A restaurant chain wants a track-guided waiter robot: a figure with a head that carries one tray of food from the kitchen to a table and comes back when the guest sends it. Its waiters walk too far at peak hours. The chain runs the robots itself and repairs them with its own technicians, who have hand tools and keep spare parts. It will take 300 a year.

The dining rooms already have magnetic guide strips, 25 to 50 mm wide, and 125 kHz cards in the floor at each table. Floors are hard and have no sills. The robot must halt for people in its way. Staff must be able to stop it at once, and to wheel a stopped one aside. Guests lean on things, and the tray will be no exception.

The look may change after two years, so money for tools is short.

| Need | Target or limit |
|---|---|
| Load on the tray | 10 kg |
| Clear, flat serving area | at least 350 x 250 mm |
| Serving surface above floor | 900 to 1,150 mm |
| Speed, loaded | 0.6 m/s |
| Ramps, loaded | 5 degrees, to climb and to hold |
| Turning round | in an aisle 1,100 mm wide |
| Overall height | 1,400 to 1,750 mm |
| Mass, empty | at most 55 kg |
| Supply | 24 V, 100 W while driving |
| Shift on one charge | 6 h, half of it driving |
| Emergency stop, level floor | within 250 mm |
| Lean on the loaded tray's front edge | 200 N, no wheel lifts |
| Push to move a stopped robot | at most 40 N |
| Battery change | 10 minutes, hand tools |
| Rooms | dry, 5 to 40 °C, IP10 |
| Cost to make | at most €4,000 each |
| Tools, whole robot | at most €50,000 |

**Design reasoning**

**Upright, in a narrow aisle**

Two demands pull against each other: a tray that reaches out to the guest, and a robot that turns round in 1,100 mm. I reckon with 49 kg empty, so 59 kg loaded. The tray's front edge lies 487 mm ahead of the neck's axis.

I steer by two driven wheels. If they stood at the back of the base, the tray's corners would sweep a circle of about 1,270 mm, which is too wide. With the drive axle 50 mm ahead of the neck's axis, the farthest corner runs at 495 mm, so the circle is 990 mm.

Wheels in the middle need others before and behind, and on a rigid chassis an uneven floor would lift the drive wheels. So each gear motor hangs on a swing arm with 10 mm of travel each way. A soft spring (0.54 N/mm, 150 mm free, 90 fitted) gives 32 N. Through the levers of 164 and 100 mm, and with the drive's own weight, about 88 N lies on each wheel. The arm's pivot is only 40 mm above the floor and 100 mm ahead of the wheel, so a braking force takes 40/100 of itself off that wheel.

At the front I weigh swivel castors against fixed omni wheels. A castor with a 50 mm wheel and 12 mm of trail sweeps a radius of 38 mm, which would put its contact about 25 mm further back when the robot drives forward. Omni wheels stand right behind the front wall, 250 mm ahead of the neck, and that lever keeps the robot upright. Swivel castors do at the rear.

With a full tray I estimate that the weight rights the robot about the omni wheels with 100 N m. The sprung wheels take 2 x 88 N x 0.2 m = 35 N m of that. The tray's edge is 237 mm beyond the contact, so (100 - 35)/0.237 = 274 N lifts the rear. To keep weight low, the bottom plate is 6 mm steel, about 6 kg, and the two decks above it are aluminium. The battery stands on the bottom plate, and so do two steel weights over the rear castors, 80 x 90 x 25 mm and 1.4 kg each.

**What the wheels must give**

On a 5 degree ramp 59 kg pulls back with 50 N. Speeding up at 0.3 m/s² takes 18 N, and I allow 20 N for rolling: 88 N, or 3.3 N m at each 150 mm wheel. A 60 W motor at 3,000 rpm gives 0.19 N m; through 30:1 at 85% that is 4.8 N m at 100 rpm, or 0.78 m/s. The controller keeps to 0.6.

Holding on the ramp asks 1.9 N m a wheel. A spring-applied brake of 0.1 N m on each motor's tail holds 3 N m. Both closing at once give 80 N, which stops 59 kg from 0.6 m/s in about 0.13 m. With the centre of mass estimated at 535 mm, they pitch the robot with 43 N m, and 65 are left to resist.

Gearbox loss and drag can raise that pitch to (80/0.85 + 20) x 0.535 = 61 N m. With 69 N left on each braked wheel, 100 - 2 x 69 x 0.2 = 72 resist. Without the two weights both would be about 63, and the rear could lift.

**Carrying the tray**

Moving arms would need a drive at each shoulder that holds 98 N x 0.336 m / 2 = 16.5 N m all day, and the guest gains nothing. I fix the arms and screw the tray to four posts on them.

The lean governs the strength. With 10 kg and 200 N at the edge, each shoulder sees (98 x 0.336 + 200 x 0.487)/2 = 65 N m. The arm's core is a bent steel tube of 25 x 3 mm: 64 MPa at the shoulder, and about 71 at the rear post's hole, where 35 N m remains. S235 yields at 235. A guest who leans on a corner, just outside one arm, loads that arm with slightly more than the full 200 N, about 120 N m: 118 MPa at the shoulder and about 135 at the hole. A wall of 1.5 mm would see 197 and about 210, still below yield but with little to spare. Two 5 mm dowels, 62 mm apart, place each arm; if they took the whole moment of a lean on the corner, each would see about 1,940 N, or 99 MPa in shear. Four M6 screws clamp the flange and are driven from outside, under the blue shoulder cap.

For the mast, a single square post of 40 x 2 mm would be strong enough at 33 MPa. But the loom would have to be threaded through it or run outside, and every former would want its own bracket. Four 20 mm tubes, 110 x 80 mm apart, leave the middle free for the loom and give the plates corners to be welded to.

The tray's floor is 10 mm ABS. Between its cap nuts 416 mm stays clear, by 292 deep. Its aluminium rim is bonded on 1.1 mm of elastic adhesive, because ABS grows more than aluminium.

**Skins for 300 a year**

The tool budget decides the shells. An injection mould for half a body, nearly a metre high, would eat it alone. Hand-laid fibreglass has cheap moulds but takes hours a shell. Vacuum-formed ABS, 2 to 3 mm, needs one simple tool each, then routing and paint. It asks for draft, so the body splits front and back, the head at its widest level, and each arm along its middle. One arm half and its mirror image serve both arms, which saves two tools.

Formers routed from ABS sheet carry the body. Brackets, plates and swing arms are laser-cut and bent, pillars are turned from hexagon bar, and the weights are sawn from flat bar; none of these needs a dedicated tool. The visor is formed from smoked acrylic, with two red hearts lit behind it. Motors, castors, sensors, screen and switchgear are bought.

**Stops, sensors and leads**

The guide sensor hangs 25 mm above the floor ahead of the axle, the card reader behind it, both on aluminium. Two sonars in the base see 1.5 m, and two infrared sensors under the tray's front see 0.8 m. An ordinary stop at 0.3 m/s² takes 0.6 m, so the infrared pair would leave under 0.2 m for reaction. For people the controller therefore brakes at 0.6 m/s², which takes 0.3 m on the level and leaves under 0.5 m. Whoever steps in closer is still hit, so tests with a full tray must confirm that rate and show whether it can be higher. They don't remove the hazard: base and tray need a bumper that opens the relays, and the force of a hit has to be worked out.

The emergency stop's two contacts each open one of two relays in series. Either relay cuts both motor drivers and both brakes' current. The brakes have a supply rail of their own, so a rolling motor can't hold them open. A button on the back releases them while it is held.

The battery is 24 V, 20 Ah: 480 Wh. Three hours at 100 W and three at an estimated 20 W use 360, and a tenth is kept for releasing the brakes.

One loom climbs the mast through a gland and parts at a shelf behind the shoulders. There the arms' leads and the back shell unplug. Sensor and button plugs differ in pin count, so neither enters the other's socket. Leads to the sprung motors have slack.

**Building and mending**

The running gear and the two weights go on the bottom plate first. The middle deck is wired on the bench, then pillars, decks and base shell follow, then battery, mast, front shell, arms, back shell, tray and head.

For a battery, a technician undoes four hatch screws, two strap screws and the plugs. A whole drive drops out through the bottom plate once its leads, its pivot screw and the nut, washer and lower buffer of its spring rod are off. With tray and back off and the formers' screws out, the front slides forward with its three formers.

**Against the brief**

The rear beam, the bumper and the second stop button that I ask for are not yet in the model below, and hold up its release. So do stronger springs, if the grip test fails.

- Load 10 kg: met by the stresses above. Without a lean they are only 16 MPa at the shoulder and 13 at the hole, which the welds bear daily.
- Serving area: met, 416 x 292 mm. Surface height: met, 1,030 mm.
- Speed: met, 0.6 m/s of a possible 0.78.
- Ramp: torque is met, 3.3 of 4.8 N m to climb and 1.9 of 3 to hold. Grip is to be tested: setting off takes 44 N from a wheel that may carry only 76 N at the ramp's foot, plus the 18 N that this pull adds through the low pivot. That is a friction of 0.47, of which the weights cause 0.01. Greasy tiles may not give it. Then stronger springs must press the wheels down, with more weight over the rear castors to match: the emergency stop has only 11 N m to spare, or 27 N a wheel.
- Turning: met, 990 mm without the bumper, which must add less than 55 mm to the radius. Height: met, 1,580 mm.
- Mass: 49 kg by estimate, to be weighed; the rear beam and the bumper will add to it.
- Supply: 24 V is met; I expect about 60 W on the level, to be measured. Shift: met on paper with a new battery, to be tested; one that holds less than 85% of its 480 Wh must be replaced.
- Emergency stop: 0.13 m by calculation, to be tested. Each tyre must pass 40 N while braking leaves 72 N on it, a friction of 0.56. The only button is on the back, so staff in front need a second one within reach.
- People in its way: open, until the bumper is designed and the braking tested.
- Strips and cards: the guide sensor is 156 mm wide, enough for a 50 mm strip. Reading both from 25 mm up at 0.6 m/s is to be tested.
- Lean: 274 N by estimate at the middle of the edge, to be tested. Missed at its corners, where the far rear castor lifts well before 200 N, though the robot still stands on the other wheels. The weights are too light to cure that, and there is no anti-tip foot. Both rear castors must hang on one beam that rocks about its middle between stops, and as they fill all the height under the bottom plate, its rear corners must be cut away for the beam, which then carries the weights; at 200 N the rear still keeps 65 - 47 = 18 N m. The beam's section, pivot and stops have to be worked out. Sideways the robot will stand less firmly, which has to be tested.
- Push: about 20 N expected with the brakes released, to be tested.
- Battery change: to be timed.
- Rooms: IP10 is met, as the gap under the base is 25 mm. The rim's bond is sized for 5 to 40 °C.
- Cost and tools: not costed; parts, labour and every forming tool must be priced before release. Formed shells, laser-cut parts, shared arm tools and bought drives serve both.

Two weaknesses stay. In an emergency stop down a 5 degree ramp the pitch is no greater than on the level, (50 + 30) x 0.535 = 43 N m before gearbox loss and drag, but only 30 N slow the robot, and it needs 0.35 m. I have to ask the chain whether that will do; stronger brakes would want stronger springs and more weight at the rear. And the low base allows only 50 mm castors, which do not climb a 10 mm sill.

design.py (build123d, millimetres) builds the pieces and their assembly, and ends with product, the parts list, where each made piece names the folder of its shop programs. Its other words: bodies: what moves as one, the first standing still; joins: how the copies of a body hold; joints: a tree, each at 0 in the pose drawn; stops: copies that meet at the end of a range; rolls: how it runs on the floor; springs: their two ends; cables: drawn only; order: each copy with the way it comes from, and how far; show: about six seconds of the product at work; along: threaded on before the wire is fixed; carries: the load of its use; yearly: how many are made in a year; spec: the ratings, loads, sizes and flows of such a product; drives: what moves each axis; tools: tool points with their payload. Part 1 of 4:

FILE: design.py
"""Waiter robot: follows a magnetic floor strip and carries one tray on two fixed arms. It faces -y; its left is +x."""

import math
from bisect import bisect
from functools import cache
from itertools import accumulate, pairwise

from build123d import *


SIDES = (-1, 1)  # right, left
LOW, HIGH = (Align.CENTER, Align.CENTER, Align.MIN), (Align.CENTER, Align.CENTER, Align.MAX)
UP, DOWN, FRONT, BACK = (0, 0, 1), (0, 0, -1), (0, -1, 0), (0, 1, 0)
CLEAR = {3: 3.4, 4: 4.5, 5: 5.5, 6: 6.6, 8: 9}  # ISO 273 clearance holes
CLINCH_HOLE, LARGE_CLINCH, STANDOFF_D, STANDOFF_H, BOARD = 5.4, 6.4, 4.2, 10, 1.6  # holes for M4 and M5 clinch nuts
GLUE, THIN_GLUE, LEAD_IN, ROUTER_CORNER = 0.2, 0.05, 0.5, 5

# ---------------------------------------------------------------- skin
# A row is a level section: z, half width, front y, back y, fullness (0 an ellipse, 0.5 flat-sided).
WALL, BASE_GAP, BASE_EDGE, HEM = 3, 25, 7, 325
SEAM, HEM_GAP = 0.1, 0.5  # each shell stops short of a seam; the skirt stands clear of the base
BASE_ROWS = [(10, 306, -288, 187, 0.36), (85, 299, -284, 180, 0.37), (145, 291, -280, 171, 0.38), (205, 279, -273, 157, 0.39),
             (250, 266, -266, 142, 0.40), (290, 251, -258, 125, 0.40), (HEM, 235, -247, 104, 0.40), (338, 227, -241, 94, 0.40)]
BASE_MIDDLE = -57  # y of the base's widest line
BASE_OPENING, OPENING_Y, HEAD_HOLE = (338, 248, 50), -76, 15  # the hole under the skirt, and those round the pillars' screw heads
RAIL_WELL, RAIL_WELL_Y = (252, 40, 10), 66  # through the base's roof and the top plate: with the back off, the rail's upper terminals lie open
LAMP_AT, LAMP_D, LAMP_PROUD = (-45, 178), 132, 3  # y, z
LAMP_HEIGHT, LAMP_DOME, LAMP_EDGE, LAMP_DRAFT, LAMP_WALL = 21, 3, 4, 3, 2
LAMP_FIT, LAMP_FLANGE, LAMP_SCREWS = 11, 164, 152  # the cup fills its hole that far above its flange
SONAR_AT, SONAR_D, SONAR_FLANGE, SONAR_L = (120, 173), 22, 27, 19  # x, z
SOCKET_AT, SOCKET_HOLE = (176, 125), 16.2  # x, z of the charging socket in the back
HATCH_Z, HATCH_TILT, HATCH, HATCH_WALL, HATCH_SCREWS = 188, 15, (304, 260, 20), 2, (282, 190)  # hatch over the battery and the power rail
WINDOW_SLOT, WINDOW_ROWS = 20, [(72, 183, 252), (150, 170, 260), (215, 154, 266), (280, 130, 266)]  # the opening behind it is a slot in plan; z, y and length

# The body's halves meet at y = 0; its rows give the fullness of the front, then of the back.
BODY_ROWS = [(285, 246, -245, 107, 0.45, 0.26), (HEM, 229, -242, 99, 0.44, 0.28), (370, 214, -240, 92, 0.43, 0.31), (480, 196, -237, 84, 0.41, 0.38),
             (650, 175, -230, 74, 0.39, 0.45), (850, 160, -211, 68, 0.37, 0.48), (1030, 163, -176, 78, 0.35, 0.48), (1130, 166, -150, 86, 0.33, 0.46),
             (1195, 160, -113, 84, 0.26, 0.40), (1236, 138, -64, 70, 0.20, 0.32), (1259, 95, -31, 47, 0.16, 0.22), (1268, 42, -16, 22, 0.12, 0.12)]
SEAM_DRAFT, PAST_SEAM = 0.045, 5  # each half narrows away from the seam by this share
SHOULDER_Z, SHOULDER_D, SHOULDER_BLEND = 1145, 96, 10
PACK_TOP, PACK_BACK, PACK_CORNER, PACK_EDGE, PACK_BLEND, PACK_DRAFT = 1246, 162, 48, 20, 10, 3
PACK_SIZE = (262, 336)
SCREEN_Z, SCREEN_CUT, SCREEN_SCREWS = 1125, (192, 138, 4), (160, 150)  # 7 inch panel cut-out
SWITCHES_AT, STOP_HOLE, POWER_HOLE = (42, 966), 22.3, 19.2  # x, z of power button and brake release, with the stop in an IEC 60947 22 mm hole between them
SPEAKER_AT, GRILLE = (78, 1008), ((0, 1), (8, 6), (16, 12))  # x, z; radius and count of each ring of holes
PANEL_W, PANEL_BOTTOM, PANEL_TOP, PANEL_CORNERS = 190, (-237, 486), (-21, 1250), (62, 8)  # its ends as y, z
PANEL_TILT, PANEL_WALL, RECESS, RECESS_FLANK = 12, 2, 5, 18
NECKLINE, NECKLINE_TILT = (63, 52), 28  # half width and depth of the scoop in the panel's top, seen from that far above level
NECK_D, NECK_WALL, NECK_ENDS = 110, 3, (1212, 1322)

HEAD_WALL, HEAD_SEAM = 2.5, 1428
HEAD_ROWS = [(1264, 7, -93, -79, 0), (1271, 35, -118, -33, 0.02), (1288, 69, -131, 28, 0.04), (1322, 104, -139, 89, 0.05), (1372, 132, -144, 136, 0.05),
             (HEAD_SEAM, 141, -146, 153, 0.05), (1495, 130, -134, 142, 0.05), (1544, 96, -100, 105, 0.04), (1572, 49, -52, 53, 0.02), (1580, 7, -7, 7, 0)]
FACE_Z, FACE_WINDOW = 1456, (160, 1490, 10)  # width, top and corner of the opening behind the visor
# Half of the visor as seen from 45 degrees to the side: across, z.
VISOR_BROW, VISOR_PIVOT, VISOR_CHEEK, VISOR_CHIN = (-95, 1515), (74, 1476), (27, 1404), (-106, 1395)
FILTER_AT, MASK_AT, VISOR_AT = -1.5, 0.6, 1.7  # of their insides above the head
VISOR_LOBE, VISOR_WALL, MASK_WALL, FILTER_WALL, FILTER_SIZE = 13, 2, 1, 2, (136, 55)
HEART_X, HEART_W, HEART_H, HEART_LOBE = 31, 54, 52, 14.5
EAR_AT, EAR_D, EAR_H, EAR_EDGE, EAR_SPIGOT, EAR_STEM, LED_HOLE = (20, 1460), 44, 4, 3, 20, 10, (5.1, 9)  # y, z
EAR_DISH, VISOR_WASHER = (25, 1.5), (12, 4.3, 1)  # the hollow inside the ear's rim; the bright washer under each visor screw

ARM_X, ARM_WALL, BARREL, BARREL_DRAFT, ARM_BLEND = 213, 2.5, 30, 3, 5  # BARREL: half length of the shoulder barrel
ARM_SEAM = 0.15  # glue line between an arm's halves
UPPER_ARM, UPPER_ANGLE, FORE_ANGLE, ELBOW_R = 214, 22, 9, 50  # forward of plumb; above level
# Along the arm from the shoulder's axis: distance, half width, half depth, fullness.
ARM_ROWS = [(10, 22, 31, 0), (60, 24, 32, 0.02), (130, 27, 34, 0.04), (200, 28, 33, 0.04), (270, 28, 32, 0.04), (345, 26, 28, 0.04), (410, 22, 20, 0.04),
            (440, 27, 23, 0.10), (490, 28, 19, 0.15), (530, 26, 15, 0.15), (551, 18, 9, 0.10), (558, 7, 5, 0)]
LEAD_HOLE, LEAD_Y = 8, -262  # the bare end of the return button's lead leaves under the forearm
LEAD_SLOT, LEAD_SLOT_Y = (28, 12), -178  # in the top of the forearm, behind both posts; it passes a sensor lead's moulded plug
FOREARM_TOP, FOREARM_CROWN, FOREARM_SLOPE = 31.5, 28, 6.5  # at that slot: the skin's height over the centre line, its radius across, and its rise in degrees
CAP_D, CAP_H, CAP_EDGE, CAP_SPIGOT, CAP_WALL, CAP_HOLLOW = 98, 14, 6, 10, 4, 79
CAP_RING, CAP_GROOVE = (84, 4), (85, 5.2)  # an O-ring, squeezed by a fifth, holds the cap, which is prised off to reach the arm's screws
SHOULDER_GAP = 2  # between body and arm, for the scatter of the welded frame
COLLAR_D, COLLAR_BORE, COLLAR_SPIGOT, COLLAR_SEAT = 86, 82, 10, 5  # a collar centres the barrel on its flange, and backs that gap
ARM_RIB_AT = 124  # along the upper arm, a rib on the core registers both halves

TRAY_Y, TRAY_Z, TRAY_FLOOR, TRAY_CORNER = -336, 1020, (476, 292, 10), 9
RIM, TRIM, JOINT_GAP = (3, 25), (1, 18), 0.4  # thickness and height of the black rim and of its bright band
POST_YS, POST_D, POST_HOLE, POST_THREAD, POST_STUD = (-205, -383), 10, 10.2, 5, 18
TRAY_HOLE = 6.6  # wide, for the scatter of the welded arms
EYE_AT, EYE_DROP, EYE_THREAD, EYE_TAIL = (100, -458), 31, 18, 36  # infrared obstacle sensors under the tray: x, y
EYE_BRACKET, EYE_SCREWS = (32, 34, 48, 3), (16, 24)  # width, foot, leg, sheet; screws apart and behind the leg
LEAD_CLIP_AT = (150, -290)  # x, y of the clips that hold their leads under the tray
BOX_Y, BOX_FRONT, BOX_REAR, BOX_BUTTON, BOX_SCREWS = -258, (12, 72, 88), (18, 62, 76), 46, 40  # return button
BOX_BRACKET_T, BOX_EDGE = 3, 9  # sheet of its bracket, and the edge round its screws

# ---------------------------------------------------------------- units as sold
# Swivel castor with a short trail, as made for guided vehicles
CASTOR_D = 50  # wheel diameter
CASTOR_W = 20  # tread width
CASTOR_H = 70  # total height, floor to plate top
CASTOR_PL = 60  # plate length
CASTOR_PW = 60  # plate width
CASTOR_PT = 2  # plate thickness
CASTOR_HX = 48  # bolt holes apart, along the plate's length
CASTOR_HY = 48  # bolt holes apart, along its width
CASTOR_HOLE = 6.2  # bolt hole
CASTOR_OFF = 12  # axle behind the swivel axis
CASTOR_HUB = 25  # hub length, between the fork's legs
CASTOR_AXLE = 6  # axle bolt
CASTOR_T = 2  # fork sheet thickness
CASTOR_RACE = 40  # diameter of the swivel bearing
CASTOR_RH = 8  # height of the swivel bearing

# Rigid castor with a double omni wheel, of the swivel castor's height and diameter; its rollers let it run sideways
OMNI_PLATE, OMNI_SCREWS = (36, 70), (22, 54)  # top plate and bolt holes, along and across
OMNI_HUB, OMNI_ROWS = 34, 16  # between the fork's legs, and between the two rows of rollers
OMNI_ROLLER, OMNI_ROLLERS = (15, 19), 4  # diameter and length of a roller; so many in each row

# Parallel key, DIN 6885 A
KEY_B = 4  # width
KEY_H = 4  # height
KEY_L = 16  # length over the round ends
KEY_CHAMFER = 0.2  # chamfer of the long edges

# Charging socket, GX16
SOCKET_RING = 3  # pins on the circle
SOCKET_MID = 0  # pins in the middle, 0 or 1
SOCKET_PC = 7.6  # pins' circle
SOCKET_PIND = 2  # pin diameter
SOCKET_THREAD = 16  # thread, pitch 1 mm
SOCKET_FRONT = 11.5  # from the panel's back to the front end
SOCKET_FLANGE = 19  # flange diameter
SOCKET_FT = 2.5  # flange thickness
SOCKET_REAR = 16  # diameter behind the flange
SOCKET_BACK = 7.5  # from the panel's back to the insert's end
SOCKET_CUP = 4.5  # length of the solder cups
SOCKET_L = 23.5  # length overall
SOCKET_INSIDE = 13.2  # bore for the plug
SOCKET_NUT = 18  # nut across flats
SOCKET_NUTT = 2  # nut thickness

# Emergency stop button
STOP_D = 22  # threaded body in the hole
STOP_COLLAR = 29.5  # collar diameter
STOP_COLLAR_H = 11  # collar height
STOP_HEAD = 40  # mushroom head diameter
STOP_HEAD_H = 19  # head height
STOP_RISE = 39  # head's top above the panel, without a key
STOP_TRAVEL = 5  # travel to the latch
STOP_KEY_D = 0  # lock barrel in the head, 0 for twist release
STOP_PANEL = 2  # panel thickness that it is drawn for
STOP_MAX_PANEL = 5  # thickest panel
STOP_NUT = 29  # fixing ring diameter
STOP_NUT_H = 6  # fixing ring height
STOP_DEEP = 47  # depth behind the panel's front, without solder tabs
STOP_BLOCK_W = 10  # width of one contact block
STOP_BLOCK_L = 38  # length of the contact blocks
STOP_BLOCKS = 2  # contact blocks side by side
STOP_SCREW = 5.5  # head of a terminal screw, turned from behind (0: solder tabs)
STOP_TERM_W = 0  # solder tab's width (0: screw terminals)
STOP_TERM_T = 0  # solder tab's thickness
STOP_TERM_L = 0  # solder tab's length

# Power button and brake release
POWER_BARREL = 19  # barrel thread, major diameter
POWER_HEAD = 22  # head diameter
POWER_HEAD_H = 2  # head height
POWER_BUTTON = 14.5  # button diameter
POWER_RAISE = 0.3  # how far the button stands above the head
POWER_TRAVEL = 2.5  # button travel
POWER_THREAD_L = 16  # threaded length behind the panel's front
POWER_DEPTH = 30  # depth behind the panel's front, without the tabs
POWER_TABS = [[-4.75, 0], [0, 0], [4.75, 0]]  # tabs' places, x and y
POWER_TAB_L = 7  # tab length
POWER_NUT = 22  # nut across flats
POWER_PANEL = 2  # panel thickness for which the nut is drawn
POWER_RING = []  # diameter of the light ring, on lit sizes

# Loudspeaker
SPEAKER_W = 52  # frame's width, both ways
SPEAKER_DEEP = 32  # depth behind the flange
SPEAKER_CUT = 48  # cut-out
SPEAKER_PITCH = 42  # between the screw holes, both ways
SPEAKER_HOLE = 3.4  # screw hole
SPEAKER_TRAY = 18  # basket depth
SPEAKER_MAG = 40  # magnet diameter
SPEAKER_MAG_T = 8  # magnet thickness
SPEAKER_MAG_ID = 20  # magnet's hole
SPEAKER_PLATE = 3  # thickness of each steel plate at the magnet

# Keyed connectors on the back stay: one M8 for each lead of the arms, and one of 14 poles for the back shell
# The 5 V obstacle sensors have 3 pins and the 12 V return button has 4, so that neither plug enters the other's socket
LEAD_SOCKET = (10, 12, 13, 3)  # thread in the panel and its length; flange's diameter and thickness
LEAD_THREAD, LEAD_REACH, LEAD_PLUG = 8, 6.5, (10, 32)  # IEC 61076-2-104 M8; diameter and length of the moulded plug, which passes the shoulder's bushes
BACK_SOCKET = (20, 12, 24, 3)  # as the M8 socket
BACK_PLUG = (23, 44)  # diameter and length
CLIP_BASE, CLIP_BORE, CLIP_WALL = (20, 18, 1.5), 12, 1.5  # bonded clip that takes the pull off the back shell's terminals
ARM_LEAD, GROMMET_LIP = 3, (2.5, 1.5)  # diameter of the arms' leads; width and thickness of the lips of the split grommets round them
LOW_HEAD = (14, 2)  # the screws on top of the pillars stay below the base's roof, so that the hem former slides over them

# Cable gland, M25
GLAND_D = 25  # entry thread, major diameter
GLAND_TL = 10  # length of the entry thread, from the hexagon
GLAND_RING = 1  # sealing ring under the hexagon, squeezed
GLAND_S = 30  # spanner size of body and dome nut
GLAND_H = 30  # height above the panel, tightened
GLAND_HEX = 7.2  # top of the body's hexagon above the panel
GLAND_NECK = 25.8  # neck inside the dome nut
GLAND_SEAL = 21.6  # outside of the seal
GLAND_CMAX = 17  # thickest cable; the loom packs to 13
GLAND_NS = 32  # spanner size of the locknut
GLAND_NT = 6  # thickness of the locknut
GLAND_PANEL = 2  # panel between sealing ring and locknut, as drawn

# ---------------------------------------------------------------- chassis and frame
AXLE_Y, TRACK, WHEEL_D, WHEEL_W, RIM_D = -50, 450, 150, 40, 126
HUB_BOSS, HUB_WEB, HUB_RECESS, HUB_EDGE, HUB_HOLES = (30, 6), 14, 114, 1, (6, 20, 72)  # count, diameter, circle
END_WASHER = (20, 3)
SHAFT_D, KEYWAY_DEPTH, KEYWAY_TOP = 12, 2.5, 7.8  # DIN 6885 A 4 x 4 in a 12 H7 bore
GEARBOX, GEARBOX_L, MOTOR_L, GEARBOX_X, GEARBOX_OFFSET, GEARBOX_SCREWS, GEARBOX_PILOT = 80, 42, 68, 193, 15, 94, 34  # 80 mm gearhead face
BRAKE_D, BRAKE_L = 46, 25  # spring-applied brake on the motor's tail
# The pivot hangs low under the bottom plate, so that a braking force F takes only 0.4 F off its wheel.
PIVOT_Y, PIVOT_Z, PIVOT_D, PIVOT_L, BUSH_D, PIVOT_EYE, PIVOT_THREAD_HOLE = -150, 40, 10, 60, 12, 15, 8.1
SWING_W, SWING_T, SWING_NOSE, SWING, STEEL, SUPPORT_PITCH = 53, 5, 23, 5.7, 4, 24  # SWING: degrees each way, 10 mm at the wheel
TAB_Z, TAB_W, TAB_SLOT = 80, 30, 20  # the swing arm's tab, on which the spring stands
ROD_Y, ROD_HEX, ROD_D, ROD_STEM, ROD_END, BUFFER_H = 14, 19, 14, 8, 39, 5
# The spring gives 0.54 N/mm and 32 N as fitted: 88 N on each drive wheel, and still 76 N at the foot of a 5 degree ramp. More would take weight off the rear castors.
SPRING_D, SPRING_WIRE, SPRING_COILS, SPRING_FREE, SPRING_FITTED = 20, 1.6, 20, 150, 90
# Omni wheels need no room to swivel, so they stand right behind the base's front wall. With 10 kg on the tray the weight rights the robot about them with 100 N m,
# of which the sprung drive wheels take 35. The brakes, closing at once, pitch it with 43, so the rear castors stay down.
OMNIS, CASTORS = ([(side * x, y) for side in SIDES] for x, y in ((150, -250), (180, 125)))
BOTTOM_Z, MIDDLE_Z, BOTTOM_T, MIDDLE_T, TOP_T = CASTOR_H, 210, 6, 3, 6
TOP_Z = HEM - WALL - TOP_T
BOTTOM_PLATE, BOTTOM_CORNERS, BOTTOM_Y, SPINE = (430, 430), (45, 20), -55, 60  # front and rear corners; the spine lies between the drives' bays
EDGE_BREAK = 0.3  # chamfer round the bottom plate, on both faces; the swing arms are tumbled
DRIVE_BAY = (-104, -132, 34)  # y of its front at the motor and at the wheel, and of its back: a whole drive drops out through it
DECK_Y, PILLAR_PITCH, DECK_MARGIN, PILLAR_HEX, PILLAR_STUD, PILLAR_TAP = -70, (360, 232), 20, 16, 15, 18
BATTERY, BATTERY_Y, BATTERY_PLAY, BATTERY_PLUGS = (190, 104, 115), 100, 1.5, (126, 176)  # y, z of the plugs in its sides
BAY_W, BAY_T, BAY_LIP, BAY_SCREWS = 246, 3, 22, (225, 44)
WEIGHT, WEIGHT_AT, WEIGHT_SCREWS = (80, 90, 25), (168, 105), 64  # they keep the rear castors down in an emergency stop with a full tray
STRAP_W, STRAP_T, STRAP_FOOT, STRAP_PITCH, STRAP_RISE, PAD = 40, 1.5, 26, 225, 58, 3
FLOOR_SENSOR_YS, HANGER, HANGER_T, FLOOR_SENSOR_SCREWS = (-215, -135), (70, 28, 22, 40), 2, 40  # hanger: width, drop, foot, depth
GUIDE_SENSOR, CARD_READER = (156, 40, 17), (90, 70, 17)
DRIVER_AT, DRIVER, DRIVER_SCREWS = (134, -40), (60, 96, 28), 86  # on the top plate, in reach with the back off
MAIN_Y, MAIN_BOARD, MAIN_SCREWS = -146, (170, 100), ((160, 90), (54, 68))
RAIL_Y, RAIL_Z, RAIL_L, RAIL_SCREWS, RAIL_FLANGE = 39, 257, 276, 260, (286, 278)  # EN 60715 rail, 35 x 7.5, facing the hatch; width and top of the flange behind it
MODULES = {"Main fuse": (18, 80, 60), "Breaker": (18, 80, 68), "Terminal block": (30, 60, 44), "Drive relay": (28, 78, 66),
           "Logic fuse": (18, 80, 60), "Converter": (53, 90, 55), "Charge diode": (18, 60, 44), "Brake fuse": (8, 60, 44), "Brake terminals": (18, 60, 44)}  # width, length, height
MODULE_X = {"Brake fuse-1": -117, "Main fuse-1": -103.5, "Breaker-1": -85, "Terminal block-1": -60.5, "Brake terminals-1": -36,
            "Drive relay-1": -12.5, "Drive relay-2": 16, "Logic fuse-1": 39.5, "Converter-1": 75.5, "Charge diode-1": 111.5}
BOARD_NOTCH = 184  # in the top plate: with the back off, the main board is reached from above
GROMMET_D, GROMMET_BORE, FLOOR_GROMMET_Y = 36, 30, -178
MIDDLE_GROMMETS = [(-70, -62), (0, -62), (70, -62)]
MAST_Y, MAST_PITCH, TUBE, TUBE_WALL, MAST_FOOT, FOOT_SCREWS = -30, (110, 80), 20, 1.5, (200, 130, 10), (174, 110)
TOP_GROMMETS = [(0, MAST_Y), *((side * DRIVER_AT[0], -122) for side in SIDES)]
FOOT_T, WAIST_T, GLAND_HOLE = 6, 3, 25.4
WAIST_Z, WAIST_PLATE, WAIST_SCREWS, FORMER_T = 819, (196, 120, 10), (172, 70), 12  # z of the plate's top
# With tray and back off, the front slides forward with its three formers. The hem former ends short of the seam, and two blocks behind it stay on the base.
MAST_SLOT, HEM_SPLIT = MAST_PITCH[0] + TUBE + 14, 10  # the waist former's opening; how far hem former and blocks keep from the seam
HEM_SCREWS, BLOCK_SCREWS = ([(side * x, y) for x, y in places for side in SIDES] for places in (((150, -197), (182, DECK_Y)), ((188, 22), (140, 57))))
SHELL_SCREWS = HEM_SCREWS + BLOCK_SCREWS
DRILL_POINT = 0.3  # of a drill's diameter
BACK_SCREW_XS, INSERT, INSERT_SUNK, INSERT_HOLE = (156, 92), (5, 4, 8), 1.5, 12  # the back's screws go into M4 heat-set inserts in the edges of hem blocks and waist former
RIB_W, RIB_T, RIB_LAP, RIB_TOP = 11, 15, 5, 1080  # ribs are bonded along the front's edges, and lap under the back's
STAY_Z, STAY_LIP, STAY_SCREWS = 1012, 26, (24, 1029)  # the stay that backs the hump behind screen and stop button; x, z of its screws
LEAD_SOCKETS, BACK_SOCKET_AT, CLIP_AT = [(x, 36) for x in (-24, 0, 24)], (0, 85), (60, 940)  # right eye, button and left eye on the stay; the clip's x, z in the hump
BEAM, BEAM_WALL, CORE_D, CORE_WALL, CORE_TOP, CORE_END = 25, 2, 25, 3, 15, -396
FLANGE_D, FLANGE_T, FLANGE_SCREWS, FLANGE_DOWELS = 80, 6, (48, 36), 62
FLANGE_LEADS, FLANGE_LEAD_HOLE = [(side * 10.5, 26) for side in SIDES], 16  # each lead has a bush of its own, 3 wider than its plug
DOWEL_D, DOWEL_TIGHT, DOWEL_LOOSE = 5, 4.98, 5.1
BEAM_L = 2 * (ARM_X - CORE_D / 2 - 2 * FLANGE_T)
SHOULDER_T, SHOULDER_HOLE, SHOULDER_HOLE_Y = 8, (80, 50, 12), -13  # this plate takes the tray's moment from the beam to the uprights
CHEST_SCREWS, CHEST_TONGUE, CHEST_BACK = [(side * 26, -76) for side in SIDES], (76, 36, 8), -84  # the chest former hangs under its front edge
SHOULDER_PLATE_Z = SHOULDER_Z - BEAM / 2 - SHOULDER_T
HEAD_FORMER_T, NECK_FLANGE, NECK_FLANGE_T, NECK_SCREWS, HEAD_LEADS = 8, 70, 5, 52, (-52, 24)  # y and diameter of the leads' hole
LIGHTENING = (66, 62, 60)  # x, y and diameter of the head former's two large holes
HEAD_FORMER_Z = HEAD_SEAM - HEAD_FORMER_T / 2
FACE_BOARD, FACE_SCREWS, FACE_Y, FACE_BRACKET_T = (144, 66), (134, (-2, 27)), -94, 2  # screws: apart; heights above its middle
CROWN_BRACKET, CROWN_TAB, CROWN_SCREWS = (14, 30, 2), (7, 9), (13, 23)  # width, foot, sheet; tab above and below its nut; screws behind the leg
FACE_PLUGS = [(-38, 12), (0, 12), (38, 12)]  # right ear, main board, left ear
# Keyed JST sockets of the main board (PH, XH and VH; each pin-out has a series and pin count of its own): x, y of the middle.
PLUGS = {"supply": (64, 43), "relay": (45, 43), "stop": (24, 43), "screen": (6, 43), "face": (-10, 43), "speakers": (-24, 43),
         "right eye": (-40, 43), "left eye": (-58, 43), "right driver": (-68, 22), "left driver": (68, 22), "right lamp": (-70, -22),
         "left lamp": (70, -22), "right sonar": (-56, -43), "guide": (-34, -43), "cards": (-12, -43), "button": (10, -43),
         "charger": (30, -43), "left sonar": (56, -43)}


# ---------------------------------------------------------------- sculpted bodies
class Skin:
    """A smooth surface through rows of sizes. place(row, angle) gives a point of the section that a row describes."""

    def __init__(self, rows, place, turns=None, cuts=3):
        self.rows, self.place, self.closed = rows, place, turns is None
        self.turns = turns or [math.pi / 2 + k * math.pi / 18 for k in range(36)]
        gaps = [math.dist(a[:4], b[:4]) for a, b in pairwise(rows)]
        self.run = [0, *accumulate(gaps)]
        self.stations = [t + h * k / cuts for t, h in zip(self.run, gaps) for k in range(cuts)] + self.run[-1:]
        self.slopes = list(zip(*(self.fair(column, gaps) for column in zip(*rows))))

    @staticmethod
    def fair(values, gaps):
        """Slopes of a spline through the values, level where they turn back."""
        rates, slopes = [(b - a) / h for (a, b), h in zip(pairwise(values), gaps)], [0] * len(values)
        for _ in range(30):
            inner = [(k * (3 * p - a) + h * (3 * q - b)) / (2 * (h + k)) * (p * q > 0) for (p, q), (h, k), a, b in zip(pairwise(rates), pairwise(gaps), slopes, slopes[2:])]
            slopes = [(3 * rates[0] - slopes[1]) / 2, *inner, (3 * rates[-1] - slopes[-2]) / 2]
        return slopes

    def row(self, along):
        k = min(max(bisect(self.run, along) - 1, 0), len(self.rows) - 2)
        h = self.run[k + 1] - self.run[k]
        t = (along - self.run[k]) / h
        return [(1 + 2 * t) * (1 - t) ** 2 * a + t * t * (3 - 2 * t) * b + h * t * (1 - t) * ((1 - t) * p - t * q)
                for a, b, p, q in zip(self.rows[k], self.rows[k + 1], self.slopes[k], self.slopes[k + 1])]

    def section(self, along, depth):
        before, here, after = (self.row(along + d) for d in (-0.1, 0, 0.1))
        normals = [(self.place(here, a + 0.01) - self.place(here, a - 0.01)).cross(self.place(after, a) - self.place(before, a)).normalized() for a in self.turns]
        if along in (0, self.run[-1]):  # the two ends stay flat
            p, q, r = (self.place(here, a) for a in (0, 2, 4))
            axis = (q - p).cross(r - p).normalized()
            rise = sum(n.dot(axis) for n in normals) / len(normals)
            normals = [n + axis * (rise - n.dot(axis)) for n in normals]
        points = [self.place(here, a) - n * depth for a, n in zip(self.turns, normals)]
        edge = Edge.make_spline(points, periodic=self.closed, parameters=list(range(len(points) + self.closed)))
        return Wire([edge] if self.closed else [edge, Edge.make_line(points[-1], points[0])])

    @cache
    def solid(self, depth=0):
        """What lies deeper than that under the surface."""
        return Solid.make_loft([self.section(along, depth) for along in self.stations])


def level(row, angle, middle, draft=0):
    """A point of a level section that is widest at y = middle."""
    z, half, front, back, full = row
    c, s = math.cos(angle), math.sin(angle)
    depth = ((middle - front) * (1 - s) + (back - middle) * (1 + s)) / 2
    return Vector(half * c * (1 + full * s * s) * (1 - draft * s), middle + depth * s * (1 + full * c * c), z)


def limb(row, angle):
    """A point of the arm's section, square to its centre line."""
    along, wide, deep, full = row
    c, s, path = math.cos(angle + math.pi / 2), math.sin(angle + math.pi / 2), arm_path()
    at, way = (f(along, position_mode=PositionMode.LENGTH) for f in (path.position_at, path.tangent_at))
    return at + Vector(-wide * c * (1 + full * s * s), 0, 0) + Vector(1, 0, 0).cross(way) * deep * s * (1 + full * c * c)


def on_forearm(y):
    """The forearm's centre line at that y, from the shoulder's axis."""
    elbow = Vector(0, 0, -UPPER_ARM).rotate(Axis.X, -UPPER_ANGLE)
    return Vector(0, y, elbow.Z + (elbow.Y - y) * math.tan(math.radians(FORE_ANGLE)))


@cache
def arm_path(start=0, end=-480):
    down = Vector(0, 0, -1).rotate(Axis.X, -UPPER_ANGLE)
    with BuildLine() as path:
        FilletPolyline(down * start, down * UPPER_ARM, on_forearm(end), radius=ELBOW_R)
    return Wire(path.edges())


SEAMS = {side: Plane((0, 0, SHOULDER_Z), (1, 0, 0), (0, side, 0)) for side in SIDES}  # -1 the front, 1 the back; the normal points into that half
PANEL_VIEW = Plane((0, 0, 0), (1, 0, 0), Vector(0, -1, 0).rotate(Axis.X, -PANEL_TILT))
BASE = Skin(BASE_ROWS, lambda row, angle: level(row, angle, BASE_MIDDLE))
HEAD = Skin(HEAD_ROWS, lambda row, angle: level(row, angle, (row[2] + row[3]) / 2))
ARM = Skin(ARM_ROWS, limb, cuts=5)
BODY = {side: Skin([(z, half, -abs(ends[side > 0]), abs(ends[side > 0]), ends[2 + (side > 0)]) for z, half, *ends in BODY_ROWS],
                   lambda row, angle, side=side: level(row, angle, 0, side * SEAM_DRAFT), [side * math.pi / 2 + k * math.pi / 20 for k in range(-12, 13)]) for side in SIDES}


def seat(solid, start, way, x_dir=None):
    """The tangent plane where a line from start along way first meets the solid; its normal points back towards start."""
    start, way = Vector(start), Vector(way)
    point, normal = min((hit for hit in solid.find_intersection_points(Axis(start, way)) if (hit[0] - start).dot(way) > 0), key=lambda hit: (hit[0] - start).length)
    normal *= -math.copysign(1, normal.dot(way))
    return Plane(point, x_dir or Vector(0, 0, 1).cross(normal), normal)


def beyond(plane):
    """All that lies on the side that the plane's normal points to."""
    return Solid.make_box(4000, 4000, 2000, Plane(plane.from_local_coords((-2000, -2000, 0)), plane.x_dir, plane.z_dir))


def blended(body, added, radius):
    """The two as one solid, with a fillet along the line where they meet."""
    joined = body.fuse(added).solid()
    crease = [e for e in joined.edges() if all(s.shell().distance_to(e @ t) < 0.01 for s in (body, added) for t in (0.3, 0.7))]
    return joined.fillet(radius, crease).solid()


def recess_outline():
    bottom, top = (PANEL_VIEW.to_local_coords(Vector(0, *end)).Y for end in (PANEL_BOTTOM, PANEL_TOP))
    with BuildSketch() as outline:
        with Locations((0, (bottom + top) / 2)):
            Rectangle(PANEL_W, top - bottom)
        for end, radius in zip((0, -1), PANEL_CORNERS):
            fillet(outline.vertices().group_by(Axis.Y)[end], radius)
    return outline.face()


@cache
def recess(depth):
    """The hollow for the black panel, with a sloping flank; depth sinks it with the wall."""
    floor, rings, flank = BODY[-1].solid(RECESS), [[], [], [], []], math.radians(RECESS_FLANK)
    for edge in recess_outline().outer_wire().offset_2d(0.5).order_edges():
        count = 25 if edge.length > PANEL_W else 7
        spots = [seat(floor, PANEL_VIEW.from_local_coords(edge @ (k / (count - 1)) + Vector(0, 0, 900)), -PANEL_VIEW.z_dir, (1, 0, 0)) for k in range(count)]
        ways = [PANEL_VIEW.from_local_coords((edge % (k / (count - 1))).cross(Vector(0, 0, 1))).cross(PANEL_VIEW.z_dir) for k in range(count)]
        outs = [spot.z_dir.cross(way - PANEL_VIEW.z_dir * way.dot(spot.z_dir) / PANEL_VIEW.z_dir.dot(spot.z_dir)).normalized() for spot, way in zip(spots, ways)]
        low, high = ([spot.origin + spot.z_dir * (rise - depth) + out * (rise / math.tan(flank) + depth * math.tan(flank / 2)) for spot, out in zip(spots, outs)]
                     for rise in (-1.5, RECESS + 1.5))
        flat = lambda points, w: [p + PANEL_VIEW.z_dir * (w - p.dot(PANEL_VIEW.z_dir)) for p in points]
        for ring, points in zip(rings, (flat(low, 250), low, high, flat(high, 470))):
            ring.append(Edge.make_spline(points, parameters=list(range(count))))
    return Solid.make_loft([Wire(ring) for ring in rings], ruled=True).cut(BODY[-1].solid(RECESS + depth))


def pack(depth):
    """The hump behind the shoulders."""
    width, height = PACK_SIZE
    with BuildPart() as hump:
        with BuildSketch(Plane((0, PACK_BACK - depth, PACK_TOP - height / 2), (1, 0, 0), (0, -1, 0))):
            RectangleRounded(width - 2 * depth, height - 2 * depth, PACK_CORNER - depth)
        extrude(amount=PACK_BACK - 12 - depth, taper=-PACK_DRAFT)
        fillet(hump.edges().group_by(Axis.Y)[-1], PACK_EDGE - depth)
    return hump.solid()


@cache
def body_form(side, depth=0):
    """A half of the body as a solid, with its shoulder stubs; it runs on past the seam."""
    rest = beyond(SEAMS[side].offset(-PAST_SEAM))
    form = BODY[side].solid(depth).intersect(rest).solid()
    with BuildPart() as stub:
        with BuildSketch(Plane((110, 0, SHOULDER_Z), (0, -side, 0), (1, 0, 0))):
            Circle(SHOULDER_D / 2 - depth)
        extrude(amount=ARM_X)
        split(bisect_by=spot(ARM_X - depth, 0, 0, (1, side / 5, 0)), keep=Keep.BOTTOM)
    for hand in (stub.part, stub.part.mirror(Plane.YZ)):
        form = blended(form, hand.intersect(rest).solid(), SHOULDER_BLEND + depth)
    return blended(form, pack(depth), PACK_BLEND + depth) if side > 0 else form.cut(recess(depth)).solid()


@cache
def arm_form(depth=0):
    """An arm as a solid, for the half towards -x; its barrel runs on past both ends."""
    radius = lambda x: SHOULDER_D / 2 - depth + (x + BARREL) * math.tan(math.radians(BARREL_DRAFT))
    reach = BARREL + 8
    barrel = Solid.make_cone(radius(-reach), radius(reach), 2 * reach, Plane((-reach, 0, 0), UP, (1, 0, 0)))
    return blended(ARM.solid(depth), barrel, ARM_BLEND + depth)


def window(plane, size, depth=200):
    """A prism with round corners that starts on the plane."""
    with BuildSketch() as outline:
        RectangleRounded(*size)
    return Solid.extrude(plane * outline.face(), plane.z_dir * depth)


def layer(skin, depth, thickness, prism):
    """The part of a prism that lies in a sheet under the skin's surface; a negative depth is above it."""
    return skin.solid(depth).intersect(prism).solid().cut(skin.solid(depth + thickness)).solid()


def slice_of(solid, z):
    return Pos(0, 0, -z) * solid.intersect(Face.make_rect(2000, 2000, Plane.XY.offset(z))).face()


def body_section(z, depth):
    """The level section of both halves, depth under the skin, with a notch at each seam."""
    with BuildSketch() as whole:
        for side in SIDES:
            add(slice_of(BODY[side].solid(depth), z).split(SEAMS[side]))
        with Locations([whole.vertices().sort_by(Axis.X)[end] for end in (0, -1)]):
            Circle(ROUTER_CORNER, mode=Mode.SUBTRACT)
    return whole.face()


def spot(x, y, z, way=UP, x_dir=None):
    return Plane(origin=(x, y, z), x_dir=x_dir, z_dir=way)


def grid(across, along, y=0, x=0):
    return [(x + i * across / 2, y + k * along / 2) for k in SIDES for i in SIDES]


# Seats on the shells; each normal points outward.
VISOR_VIEW = Plane((0, 0, 0), (1, 1, 0), (1, -1, 0))
FACE_VIEW = spot(0, 0, FACE_Z, FRONT, (1, 0, 0))
HATCH_VIEW = spot(*seat(BASE.solid(), (0, 500, HATCH_Z), FRONT).origin, Vector(BACK).rotate(Axis.X, HATCH_TILT), (1, 0, 0)).offset(-50)
NECK_VIEW = spot(0, *PANEL_TOP, Vector(FRONT).rotate(Axis.X, -NECKLINE_TILT), (1, 0, 0))
SCREEN, RELEASE, STOP, POWER = (spot(x, PACK_BACK, z, BACK, (-1, 0, 0)) for x, z in ((0, SCREEN_Z), *((k * SWITCHES_AT[0], SWITCHES_AT[1]) for k in (-1, 0, 1))))
LAMP_SEATS = [seat(BASE.solid(), (side * 500, *LAMP_AT), (-side, 0, 0)) for side in SIDES]
SONAR_SEATS = [seat(BASE.solid(), (side * SONAR_AT[0], -500, SONAR_AT[1]), BACK) for side in SIDES]
SOCKET_SEAT = seat(BASE.solid(), (SOCKET_AT[0], 500, SOCKET_AT[1]), FRONT)
HATCH_SEATS = [seat(BASE.solid(), (x, 500, z), FRONT) for x, z in grid(*HATCH_SCREWS, HATCH_Z)]
BACK_SEATS = [seat(BODY[1].solid(), (side * x, 500, z + FORMER_T / 2), FRONT) for x, z in zip(BACK_SCREW_XS, (HEM + 2, WAIST_Z)) for side in SIDES]
STAY_SEATS = [spot(side * STAY_SCREWS[0], PACK_BACK, STAY_SCREWS[1], BACK) for side in SIDES]
EAR_SEATS = [seat(HEAD.solid(), (side * 500, *EAR_AT), (-side, 0, 0)) for side in SIDES]
PIVOT_START = VISOR_VIEW.from_local_coords((*VISOR_PIVOT, 300))
VISOR_SEATS = [seat(HEAD.solid(), (side * PIVOT_START.X, PIVOT_START.Y, PIVOT_START.Z), (-side, 1, 0)) for side in SIDES]
PILLARS = grid(*PILLAR_PITCH, DECK_Y)
SPEAKER_PLACES = [(side * SPEAKER_AT[0], SPEAKER_AT[1] - SCREEN_Z) for side in SIDES]  # on the hump, from the screen's middle
SWITCH_HOLES = [(diameter, k * SWITCHES_AT[0], SWITCHES_AT[1] - SCREEN_Z) for k, diameter in enumerate((POWER_HOLE, STOP_HOLE, POWER_HOLE), -1)]
PACK_HOLES = grid(*SCREEN_SCREWS) + [place for x, y in SPEAKER_PLACES for place in grid(SPEAKER_PITCH, SPEAKER_PITCH, y, x) + [
    (x + radius * math.cos(math.tau * k / count), y + radius * math.sin(math.tau * k / count)) for radius, count in GRILLE for k in range(count)]]


# ---------------------------------------------------------------- shells
def bore(seats, diameter, reach=12):
    """Holes square to a shell, inside a builder."""
    add([Solid.make_cylinder(diameter / 2, 2 * reach, plane.offset(-reach)) for plane in seats], mode=Mode.SUBTRACT)


def base_form(depth=0):
    form = BASE.solid(depth).split(Plane.XY.offset(HEM - depth), Keep.BOTTOM)
    return form.fillet(BASE_EDGE - depth, form.faces().filter_by(Plane.XY).sort_by(Axis.Z)[-1].edges()).solid()


def base_opening():
    """The hole under the skirt, which runs on backward over the rail."""
    width, depth, corner = RAIL_WELL
    with BuildSketch() as outline:
        with Locations((0, OPENING_Y)):
            RectangleRounded(*BASE_OPENING)
        with Locations((0, RAIL_WELL_Y - depth / 2)):
            RectangleRounded(width, 2 * depth, corner)
        fillet([outline.vertices().sort_by_distance((side * width / 2, RAIL_WELL_Y - depth / 2, 0))[0] for side in SIDES], ROUTER_CORNER)
    return outline.face()


def make_base_shell():
    with BuildPart() as shell:
        add(base_form().split(Plane.XY.offset(BASE_GAP)))
        add(base_form(WALL), mode=Mode.SUBTRACT)
        with BuildSketch(Plane.XY.offset(HEM)):
            add(base_opening())
            with Locations(SHELL_SCREWS):
                Circle(CLEAR[5] / 2)
            with Locations(PILLARS):  # the heads of the pillar screws locate the shell
                Circle(HEAD_HOLE / 2)
        extrude(amount=-WALL - 1, mode=Mode.SUBTRACT)
        for z, y, length in (*WINDOW_ROWS, (HEM, *WINDOW_ROWS[-1][1:])):
            with BuildSketch(Pos(0, y, z)):
                SlotOverall(length, WINDOW_SLOT)
        loft(ruled=True, mode=Mode.SUBTRACT)
        bore(LAMP_SEATS, LAMP_D, 20)
        bore(SONAR_SEATS, SONAR_D + GLUE)
        bore([SOCKET_SEAT], SOCKET_HOLE)
        bore(HATCH_SEATS, CLEAR[4])
    return shell.part


def make_battery_hatch():
    with BuildPart() as hatch:
        add(layer(BASE, -HATCH_WALL, HATCH_WALL, window(HATCH_VIEW, HATCH)))
        bore(HATCH_SEATS, CLEAR[4])
    return hatch.part


def lamp_form(depth=0):
    """The lamp's cup as a solid; z = 0 is the back of its flange."""
    foot = LAMP_D / 2 + (LAMP_FIT - LAMP_WALL) * math.tan(math.radians(LAMP_DRAFT)) - depth
    with BuildPart() as cup:
        with BuildSketch(Plane.XZ) as profile:
            with BuildLine():
                rim = (foot - (LAMP_HEIGHT - LAMP_DOME - LAMP_WALL) * math.tan(math.radians(LAMP_DRAFT)), LAMP_HEIGHT - LAMP_DOME - depth)
                TangentArc((0, LAMP_HEIGHT - depth), rim, tangent=(1, 0))
                flange = LAMP_WALL - depth
                Polyline(rim, (foot, flange), (LAMP_FLANGE / 2 + depth, flange), (LAMP_FLANGE / 2 + depth, -depth), (0, -depth), (0, LAMP_HEIGHT - depth))
            make_face()
            for corner, radius in ((rim, LAMP_EDGE - depth), ((foot, flange), 1 + depth)):
                fillet(profile.vertices().sort_by_distance((*corner, 0))[0], radius)
        revolve(axis=Axis.Z)
    return cup.solid()


def make_lamp_lens():
    with BuildPart() as lens:
        add(lamp_form())
        add(lamp_form(LAMP_WALL), mode=Mode.SUBTRACT)
        with PolarLocations(LAMP_SCREWS / 2, 3):
            Hole(CLEAR[3] / 2)
    return lens.part


STUB_END = ARM_X - BARREL - SHOULDER_GAP


def body_half(side):
    with BuildPart() as shell:
        add(body_form(side).split(SEAMS[side].offset(SEAM)))
        add(body_form(side, WALL), mode=Mode.SUBTRACT)
        with Locations((0, 0, HEM + HEM_GAP)):
            Box(600, 600, 100, align=HIGH, mode=Mode.SUBTRACT)
        with Locations([(hand * (STUB_END + 30), 0, SHOULDER_Z) for hand in SIDES]):
            Box(60, 140, 140, mode=Mode.SUBTRACT)
        with Locations((0, 0, NECK_ENDS[0])):
            Cylinder(NECK_D / 2 + GLUE, 100, align=LOW, mode=Mode.SUBTRACT)
    return shell.part


def make_body_front():
    return body_half(-1)


def make_body_back():
    with BuildPart() as shell:
        add(body_half(1))
        with BuildSketch(SCREEN):
            RectangleRounded(*SCREEN_CUT)
            with Locations(PACK_HOLES):
                Circle(CLEAR[3] / 2)
            for diameter, x, y in SWITCH_HOLES:
                with Locations((x, y)):
                    Circle(diameter / 2)
        extrude(amount=-WALL - 1, mode=Mode.SUBTRACT)
        bore(BACK_SEATS + STAY_SEATS, CLEAR[4])
    return shell.part


def make_front_panel():
    """Its top is trimmed square, under the round corners of the recess."""
    outline = recess_outline()
    outline = outline.split(Plane.XZ.offset(PANEL_CORNERS[1] - outline.bounding_box().max.Y)).face()
    with BuildPart() as panel:
        add(layer(BODY[-1], RECESS - GLUE - PANEL_WALL, PANEL_WALL, Solid.extrude(PANEL_VIEW.offset(250) * outline, PANEL_VIEW.z_dir * 200)))
        with BuildSketch(NECK_VIEW):
            Ellipse(*NECKLINE)
        extrude(amount=100, both=True, mode=Mode.SUBTRACT)
    return panel.part


def make_neck():
    with BuildPart() as neck:
        with BuildSketch():
            Circle(NECK_D / 2)
            Circle(NECK_D / 2 - NECK_WALL, mode=Mode.SUBTRACT)
        extrude(amount=NECK_ENDS[1] - NECK_ENDS[0])
    return neck.part


def head_half(way):
    with BuildPart() as shell:
        add(HEAD.solid().split(spot(0, 0, HEAD_SEAM, way).offset(SEAM)))
        add(HEAD.solid(HEAD_WALL), mode=Mode.SUBTRACT)
    return shell.part


def face_window():
    """The opening behind the visor, seen from above."""
    width, top, corner = FACE_WINDOW
    with BuildSketch() as plan:
        with Locations((0, -130)):
            Rectangle(width, 100)
        add(slice_of(HEAD.solid(HEAD_WALL), top), mode=Mode.SUBTRACT)
        fillet(plan.vertices().sort_by(Axis.Y)[-2:], corner)
    return plan.face()


def make_crown():
    with BuildPart() as crown:
        add(head_half(UP))
        extrude(Pos(0, 0, HEAD_SEAM) * face_window(), amount=100, dir=UP, mode=Mode.SUBTRACT)
        bore(EAR_SEATS, EAR_SPIGOT + GLUE)
        bore(VISOR_SEATS, CLEAR[4])
    return crown.part


def make_jaw():
    with BuildPart() as jaw:
        add(head_half(DOWN))
        with Locations((0, 0, HEAD_SEAM)):
            Cylinder(NECK_D / 2 + GLUE, 200, align=HIGH, mode=Mode.SUBTRACT)
    return jaw.part


def visor_outline():
    across, z = VISOR_PIVOT
    temple, middle = (across, z + VISOR_LOBE - 1), -140
    with BuildSketch() as outline:
        with BuildLine():
            TangentArc(VISOR_BROW, temple, tangent=(1, 0))
            Polyline(temple, (across - 8, z - 2), VISOR_CHEEK)
            TangentArc(VISOR_CHIN, VISOR_CHEEK, tangent=(1, 0))
            Polyline(VISOR_BROW, (middle, VISOR_BROW[1]), (middle, VISOR_CHIN[1]), VISOR_CHIN)
        make_face()
        with Locations(VISOR_PIVOT):
            Circle(VISOR_LOBE)
        for corner in (VISOR_CHEEK, (across - VISOR_LOBE, z - 8), (across - 4, z + VISOR_LOBE)):
            fillet(outline.vertices().sort_by_distance((*corner, 0))[0], 4)
    return outline.face()


def visor_layer(depth, thickness):
    half = Solid.extrude(VISOR_VIEW * visor_outline(), VISOR_VIEW.z_dir * 250).split(Plane.YZ)
    with BuildPart() as sheet:
        add(layer(HEAD, depth, thickness, half.fuse(half.mirror(Plane.YZ)).solid()))
        bore(VISOR_SEATS, CLEAR[4])
    return sheet.part


def make_visor():
    return visor_layer(-VISOR_AT - VISOR_WALL, VISOR_WALL)


def hearts():
    """Two hearts side by side, in the face's plane."""
    lobe = (HEART_W / 2 - HEART_LOBE, HEART_H / 2 - HEART_LOBE)
    run, rise = lobe[0], HEART_H - HEART_LOBE
    slant = math.atan2(rise, run) - math.asin(HEART_LOBE / math.hypot(run, rise))
    flank = (lobe[0] + HEART_LOBE * math.sin(slant), lobe[1] - HEART_LOBE * math.cos(slant))
    cleft = (0, lobe[1] + math.sqrt(HEART_LOBE ** 2 - lobe[0] ** 2))
    with BuildSketch() as heart:
        with BuildLine():
            Line((0, -HEART_H / 2), flank)
            ThreePointArc(flank, (lobe[0], HEART_H / 2), cleft)
            mirror(about=Plane.YZ)
        make_face()
        fillet(heart.vertices().sort_by(Axis.Y)[0], 2.5)
    return [Pos(side * HEART_X, 0) * heart.face() for side in SIDES]


def make_visor_mask():
    """The black lining of the visor, which lets only the hearts shine through."""
    with BuildPart() as mask:
        add(visor_layer(-MASK_AT - MASK_WALL, MASK_WALL))
        with BuildSketch(FACE_VIEW):
            add(hearts())
        extrude(amount=200, mode=Mode.SUBTRACT)
    return mask.part


def make_heart_filter():
    return layer(HEAD, -FILTER_AT - FILTER_WALL, FILTER_WALL, Solid.make_box(*FILTER_SIZE, 200, Plane(FACE_VIEW.from_local_coords((-FILTER_SIZE[0] / 2, -FILTER_SIZE[1] / 2)), (1, 0, 0), FRONT)))


def make_ear():
    with BuildPart() as ear:
        Cylinder(EAR_D / 2, EAR_H, align=LOW)
        fillet(ear.edges().sort_by(Axis.Z)[-1], EAR_EDGE)
        Cylinder(EAR_SPIGOT / 2, EAR_STEM, align=HIGH)
        chamfer(ear.edges().sort_by(Axis.Z)[0], LEAD_IN)
        with Locations((0, 0, EAR_H)):
            Cylinder(EAR_DISH[0] / 2, EAR_DISH[1], align=HIGH, mode=Mode.SUBTRACT)
        with Locations((0, 0, -EAR_STEM)):  # takes a 5 mm LED
            Cylinder(LED_HOLE[0] / 2, LED_HOLE[1], align=LOW, mode=Mode.SUBTRACT)
    return ear.part


ARM_HOLES = [*((y, POST_D + GLUE / 2, way) for y in POST_YS for way in SIDES), (LEAD_Y, LEAD_HOLE, -1)]


@cache
def make_arm_half_a():
    """The outer half of the right arm and the inner half of the left."""
    with BuildPart() as half:
        add(arm_form())
        with Locations((-BARREL / 2, 0, 0)):
            Box(BARREL - ARM_SEAM, 1200, 1200, mode=Mode.INTERSECT)
        add(arm_form(ARM_WALL), mode=Mode.SUBTRACT)
        for y, diameter, way in ARM_HOLES:
            with Locations(on_forearm(y)):
                Cylinder(diameter / 2, 50, align=LOW if way > 0 else HIGH, mode=Mode.SUBTRACT)
        with BuildSketch(Pos(on_forearm(LEAD_SLOT_Y))):
            SlotOverall(*LEAD_SLOT, rotation=90)
        extrude(amount=50, mode=Mode.SUBTRACT)
    return half.part


def make_arm_half_b():
    with BuildPart() as half:
        add(mirror(make_arm_half_a(), Plane.YZ, mode=Mode.PRIVATE))
    return half.part


BARREL_BORE = SHOULDER_D - 2 * ARM_WALL
CAP_SEAT, COLLAR_STEP = BARREL_BORE - 0.6, BARREL - CORE_D / 2 - FLANGE_T

def make_shoulder_cap():
    with BuildPart() as cap:
        Cylinder(CAP_D / 2, CAP_H, align=LOW)
        fillet(cap.edges().sort_by(Axis.Z)[-1], CAP_EDGE)
        Cylinder(CAP_SEAT / 2, CAP_SPIGOT, align=HIGH)
        chamfer(cap.edges().sort_by(Axis.Z)[0], LEAD_IN)
        with Locations((0, 0, CAP_H - CAP_WALL)):
            Cylinder(CAP_HOLLOW / 2, 30, align=HIGH, mode=Mode.SUBTRACT)
        with BuildSketch(Plane.XY.offset(-CAP_SPIGOT / 2)):
            Circle(CAP_D / 2)
            Circle(CAP_GROOVE[0] / 2, mode=Mode.SUBTRACT)
        extrude(amount=CAP_GROOVE[1] / 2, both=True, mode=Mode.SUBTRACT)
    return cap.part


def make_shoulder_collar():
    """z = 0 is the barrel's inner end: the cone lies in the barrel, the seat on the arm's flange, and the spigot stands free in the body's stub."""
    root, top, seat_r = BARREL_BORE / 2 - THIN_GLUE, COLLAR_STEP + COLLAR_SEAT, COLLAR_D / 2 + THIN_GLUE
    with BuildPart() as collar:
        with BuildSketch(Plane.XZ) as profile:
            Polygon((COLLAR_BORE / 2, -COLLAR_SPIGOT), (COLLAR_D / 2, -COLLAR_SPIGOT), (COLLAR_D / 2, 0), (root, 0), (root + top * math.tan(math.radians(BARREL_DRAFT)), top),
                    (seat_r, top), (seat_r, COLLAR_STEP), (COLLAR_BORE / 2, COLLAR_STEP), align=None)
            chamfer([profile.vertices().sort_by_distance((*corner, 0))[0] for corner in ((COLLAR_D / 2, -COLLAR_SPIGOT), (seat_r, top))], LEAD_IN)
        revolve(axis=Axis.Z)
    return collar.part


ARM_RIB = Plane((arm_path() % 0) * ARM_RIB_AT, (1, 0, 0), arm_path() % 0)


def make_arm_rib():
    """Its slot goes over the core, and leaves the leads and their plugs a way in front of it."""
    with BuildPart() as rib:
        with BuildSketch() as outline:
            add(slice_of(ARM_RIB.to_local_coords(ARM.solid(ARM_WALL + THIN_GLUE)), 0))
            with Locations((0, CORE_D)):
                SlotCenterToCenter(2 * CORE_D, CORE_D + 2 * THIN_GLUE, rotation=90, mode=Mode.SUBTRACT)
            fillet(outline.vertices().sort_by(Axis.Y)[-2:], 1.5)
        extrude(amount=FORMER_T)
    return rib.part


# ---------------------------------------------------------------- tray
def holes(places, diameter):
    """Round holes, inside a sketch."""
    with Locations(places):
        Circle(diameter / 2, mode=Mode.SUBTRACT)


def folded(points, thickness, width, plane=Plane.XZ):
    """Sheet along a centre line, bent with an inside radius of one thickness; inside a builder."""
    with BuildSketch(plane) as profile:
        with BuildLine():
            FilletPolyline(*points, radius=1.5 * thickness)
        trace(line_width=thickness)
    extrude(profile.sketch, amount=width / 2, both=True)


TRAY_POSTS = [(side * ARM_X, y) for y in POST_YS for side in SIDES]
EYE_FIXINGS = [(side * EYE_AT[0] + way * EYE_SCREWS[0] / 2, EYE_AT[1] + EYE_SCREWS[1]) for side in SIDES for way in SIDES]
SMALL_PILOT, SMALL_PILOT_DEPTH = 2.3, 7.2  # for 2.9 mm tapping screws


def make_tray_floor():
    with BuildPart() as floor:
        with BuildSketch():
            RectangleRounded(*TRAY_FLOOR[:2], TRAY_CORNER)
            holes([(x, y - TRAY_Y) for x, y in TRAY_POSTS], TRAY_HOLE)
        extrude(amount=TRAY_FLOOR[2])
        with Locations([(x, y - TRAY_Y) for x, y in EYE_FIXINGS]):
            Cylinder(SMALL_PILOT / 2, SMALL_PILOT_DEPTH, align=LOW, mode=Mode.SUBTRACT)
    return floor.part


def band(out, section):
    """A strip round the tray, that far out from its floor; the ends meet at the middle of the back."""
    with BuildPart() as strip:
        with BuildSketch():
            for grow, mode in ((out + section[0], Mode.ADD), (out, Mode.SUBTRACT)):
                RectangleRounded(TRAY_FLOOR[0] + 2 * grow, TRAY_FLOOR[1] + 2 * grow, TRAY_CORNER + grow, mode=mode)
            with Locations((0, TRAY_FLOOR[1] / 2)):
                Rectangle(JOINT_GAP, 20, mode=Mode.SUBTRACT)
        extrude(amount=section[1] / 2, both=True)
    return strip.part


RIM_OUT = 1.1  # an elastic bond line, in which the ABS floor grows and shrinks inside its aluminium rim
TRIM_BOND = 0.1
TRIM_OUT = RIM_OUT + RIM[0] + TRIM_BOND


def make_tray_rim():
    return band(RIM_OUT, RIM)


def make_tray_trim():
    return band(TRIM_OUT, TRIM)


def make_eye_bracket():
    """z = 0 lies under the tray, y = 0 on the front of its leg."""
    width, foot, leg, t = EYE_BRACKET
    with BuildPart() as bracket:
        folded([(foot, -t / 2), (t / 2, -t / 2), (t / 2, -leg)], t, width, Plane.YZ)
        with Locations([(way * EYE_SCREWS[0] / 2, EYE_SCREWS[1]) for way in SIDES]):
            Cylinder(CLEAR[3] / 2, 10, mode=Mode.SUBTRACT)
        with Locations(spot(0, 0, -EYE_DROP, BACK)):
            Cylinder(EYE_THREAD / 2 + 0.25, 10, mode=Mode.SUBTRACT)
    return bracket.part


POST_FEET = (930, 970)  # z of the lower ends, just under the forearm and the hand


def post(foot):
    with BuildPart() as rod:
        Cylinder(POST_D / 2, TRAY_Z - foot, align=HIGH)
        Cylinder(POST_THREAD / 2, POST_STUD, align=LOW)
        chamfer([rod.edges().sort_by(Axis.Z)[end] for end in (0, -1)], LEAD_IN)
    return rod.part


def make_rear_post():
    return post(POST_FEET[0])


def make_front_post():
    return post(POST_FEET[1])


BOX_FIXINGS = [(BOX_Y + way * BOX_SCREWS / 2 - POST_YS[0], -BOX_BRACKET_T - BOX_FRONT[2] / 2) for way in SIDES]  # y, z from the rear post's foot


def make_box_bracket():
    """Carries the return button; the foot of the right rear post is welded to it at the origin."""
    t, back, (end, level) = BOX_BRACKET_T, BOX_REAR[0] / 2, BOX_FIXINGS[0]
    neck, low = BOX_Y + BOX_FRONT[1] / 2 + 1 - POST_YS[0], level - BOX_EDGE
    with BuildPart() as bracket:
        folded([(-POST_D, -t / 2), (back + t / 2, -t / 2), (back + t / 2, low)], t, 200)
        with BuildSketch(Plane.YZ) as leg:
            Polygon((POST_D, 1), (neck, 1), (neck, -5 * t), (end - BOX_EDGE, level + BOX_EDGE), (end - BOX_EDGE, low), (BOX_FIXINGS[1][0] + BOX_EDGE, low), (POST_D, -5 * t), align=None)
            fillet(leg.vertices().filter_by_position(Axis.Y, low, -t), 4)
            holes(BOX_FIXINGS, CLEAR[3])
        extrude(amount=50, both=True, mode=Mode.INTERSECT)
    return bracket.part


# ---------------------------------------------------------------- chassis
SWING_X = GEARBOX_X + SWING_T - SWING_W / 2  # middle of a swing arm, of its support and of its spring
SUPPORT_SCREWS = [(side * SWING_X + way * SUPPORT_PITCH / 2, PIVOT_Y) for side in SIDES for way in SIDES]
CASTOR_FIXINGS = [place for places, (along, across) in ((CASTORS, (CASTOR_HX, CASTOR_HY)), (OMNIS, OMNI_SCREWS)) for x, y in places for place in grid(across, along, y, x)]
BAY_FIXINGS = grid(*BAY_SCREWS, BATTERY_Y)
WEIGHTS, WEIGHT_FIXINGS = [(side * WEIGHT_AT[0], WEIGHT_AT[1]) for side in SIDES], grid(2 * WEIGHT_AT[0], WEIGHT_SCREWS, WEIGHT_AT[1])
HANGER_PITCH = HANGER[0] + HANGER[2] + 6
HANGER_FIXINGS = [(side * HANGER_PITCH / 2, y) for y in FLOOR_SENSOR_YS for side in SIDES]
DRIVER_FIXINGS = [(side * DRIVER_AT[0], DRIVER_AT[1] + way * DRIVER_SCREWS / 2) for side in SIDES for way in SIDES]
MAIN_FIXINGS = [place for pitch in MAIN_SCREWS for place in grid(*pitch, MAIN_Y)]
RAIL, RAIL_FIXINGS = spot(0, RAIL_Y, RAIL_Z, BACK, (1, 0, 0)), [(side * RAIL_SCREWS / 2, 0) for side in SIDES]
FOOT_FIXINGS = grid(*FOOT_SCREWS, MAST_Y)
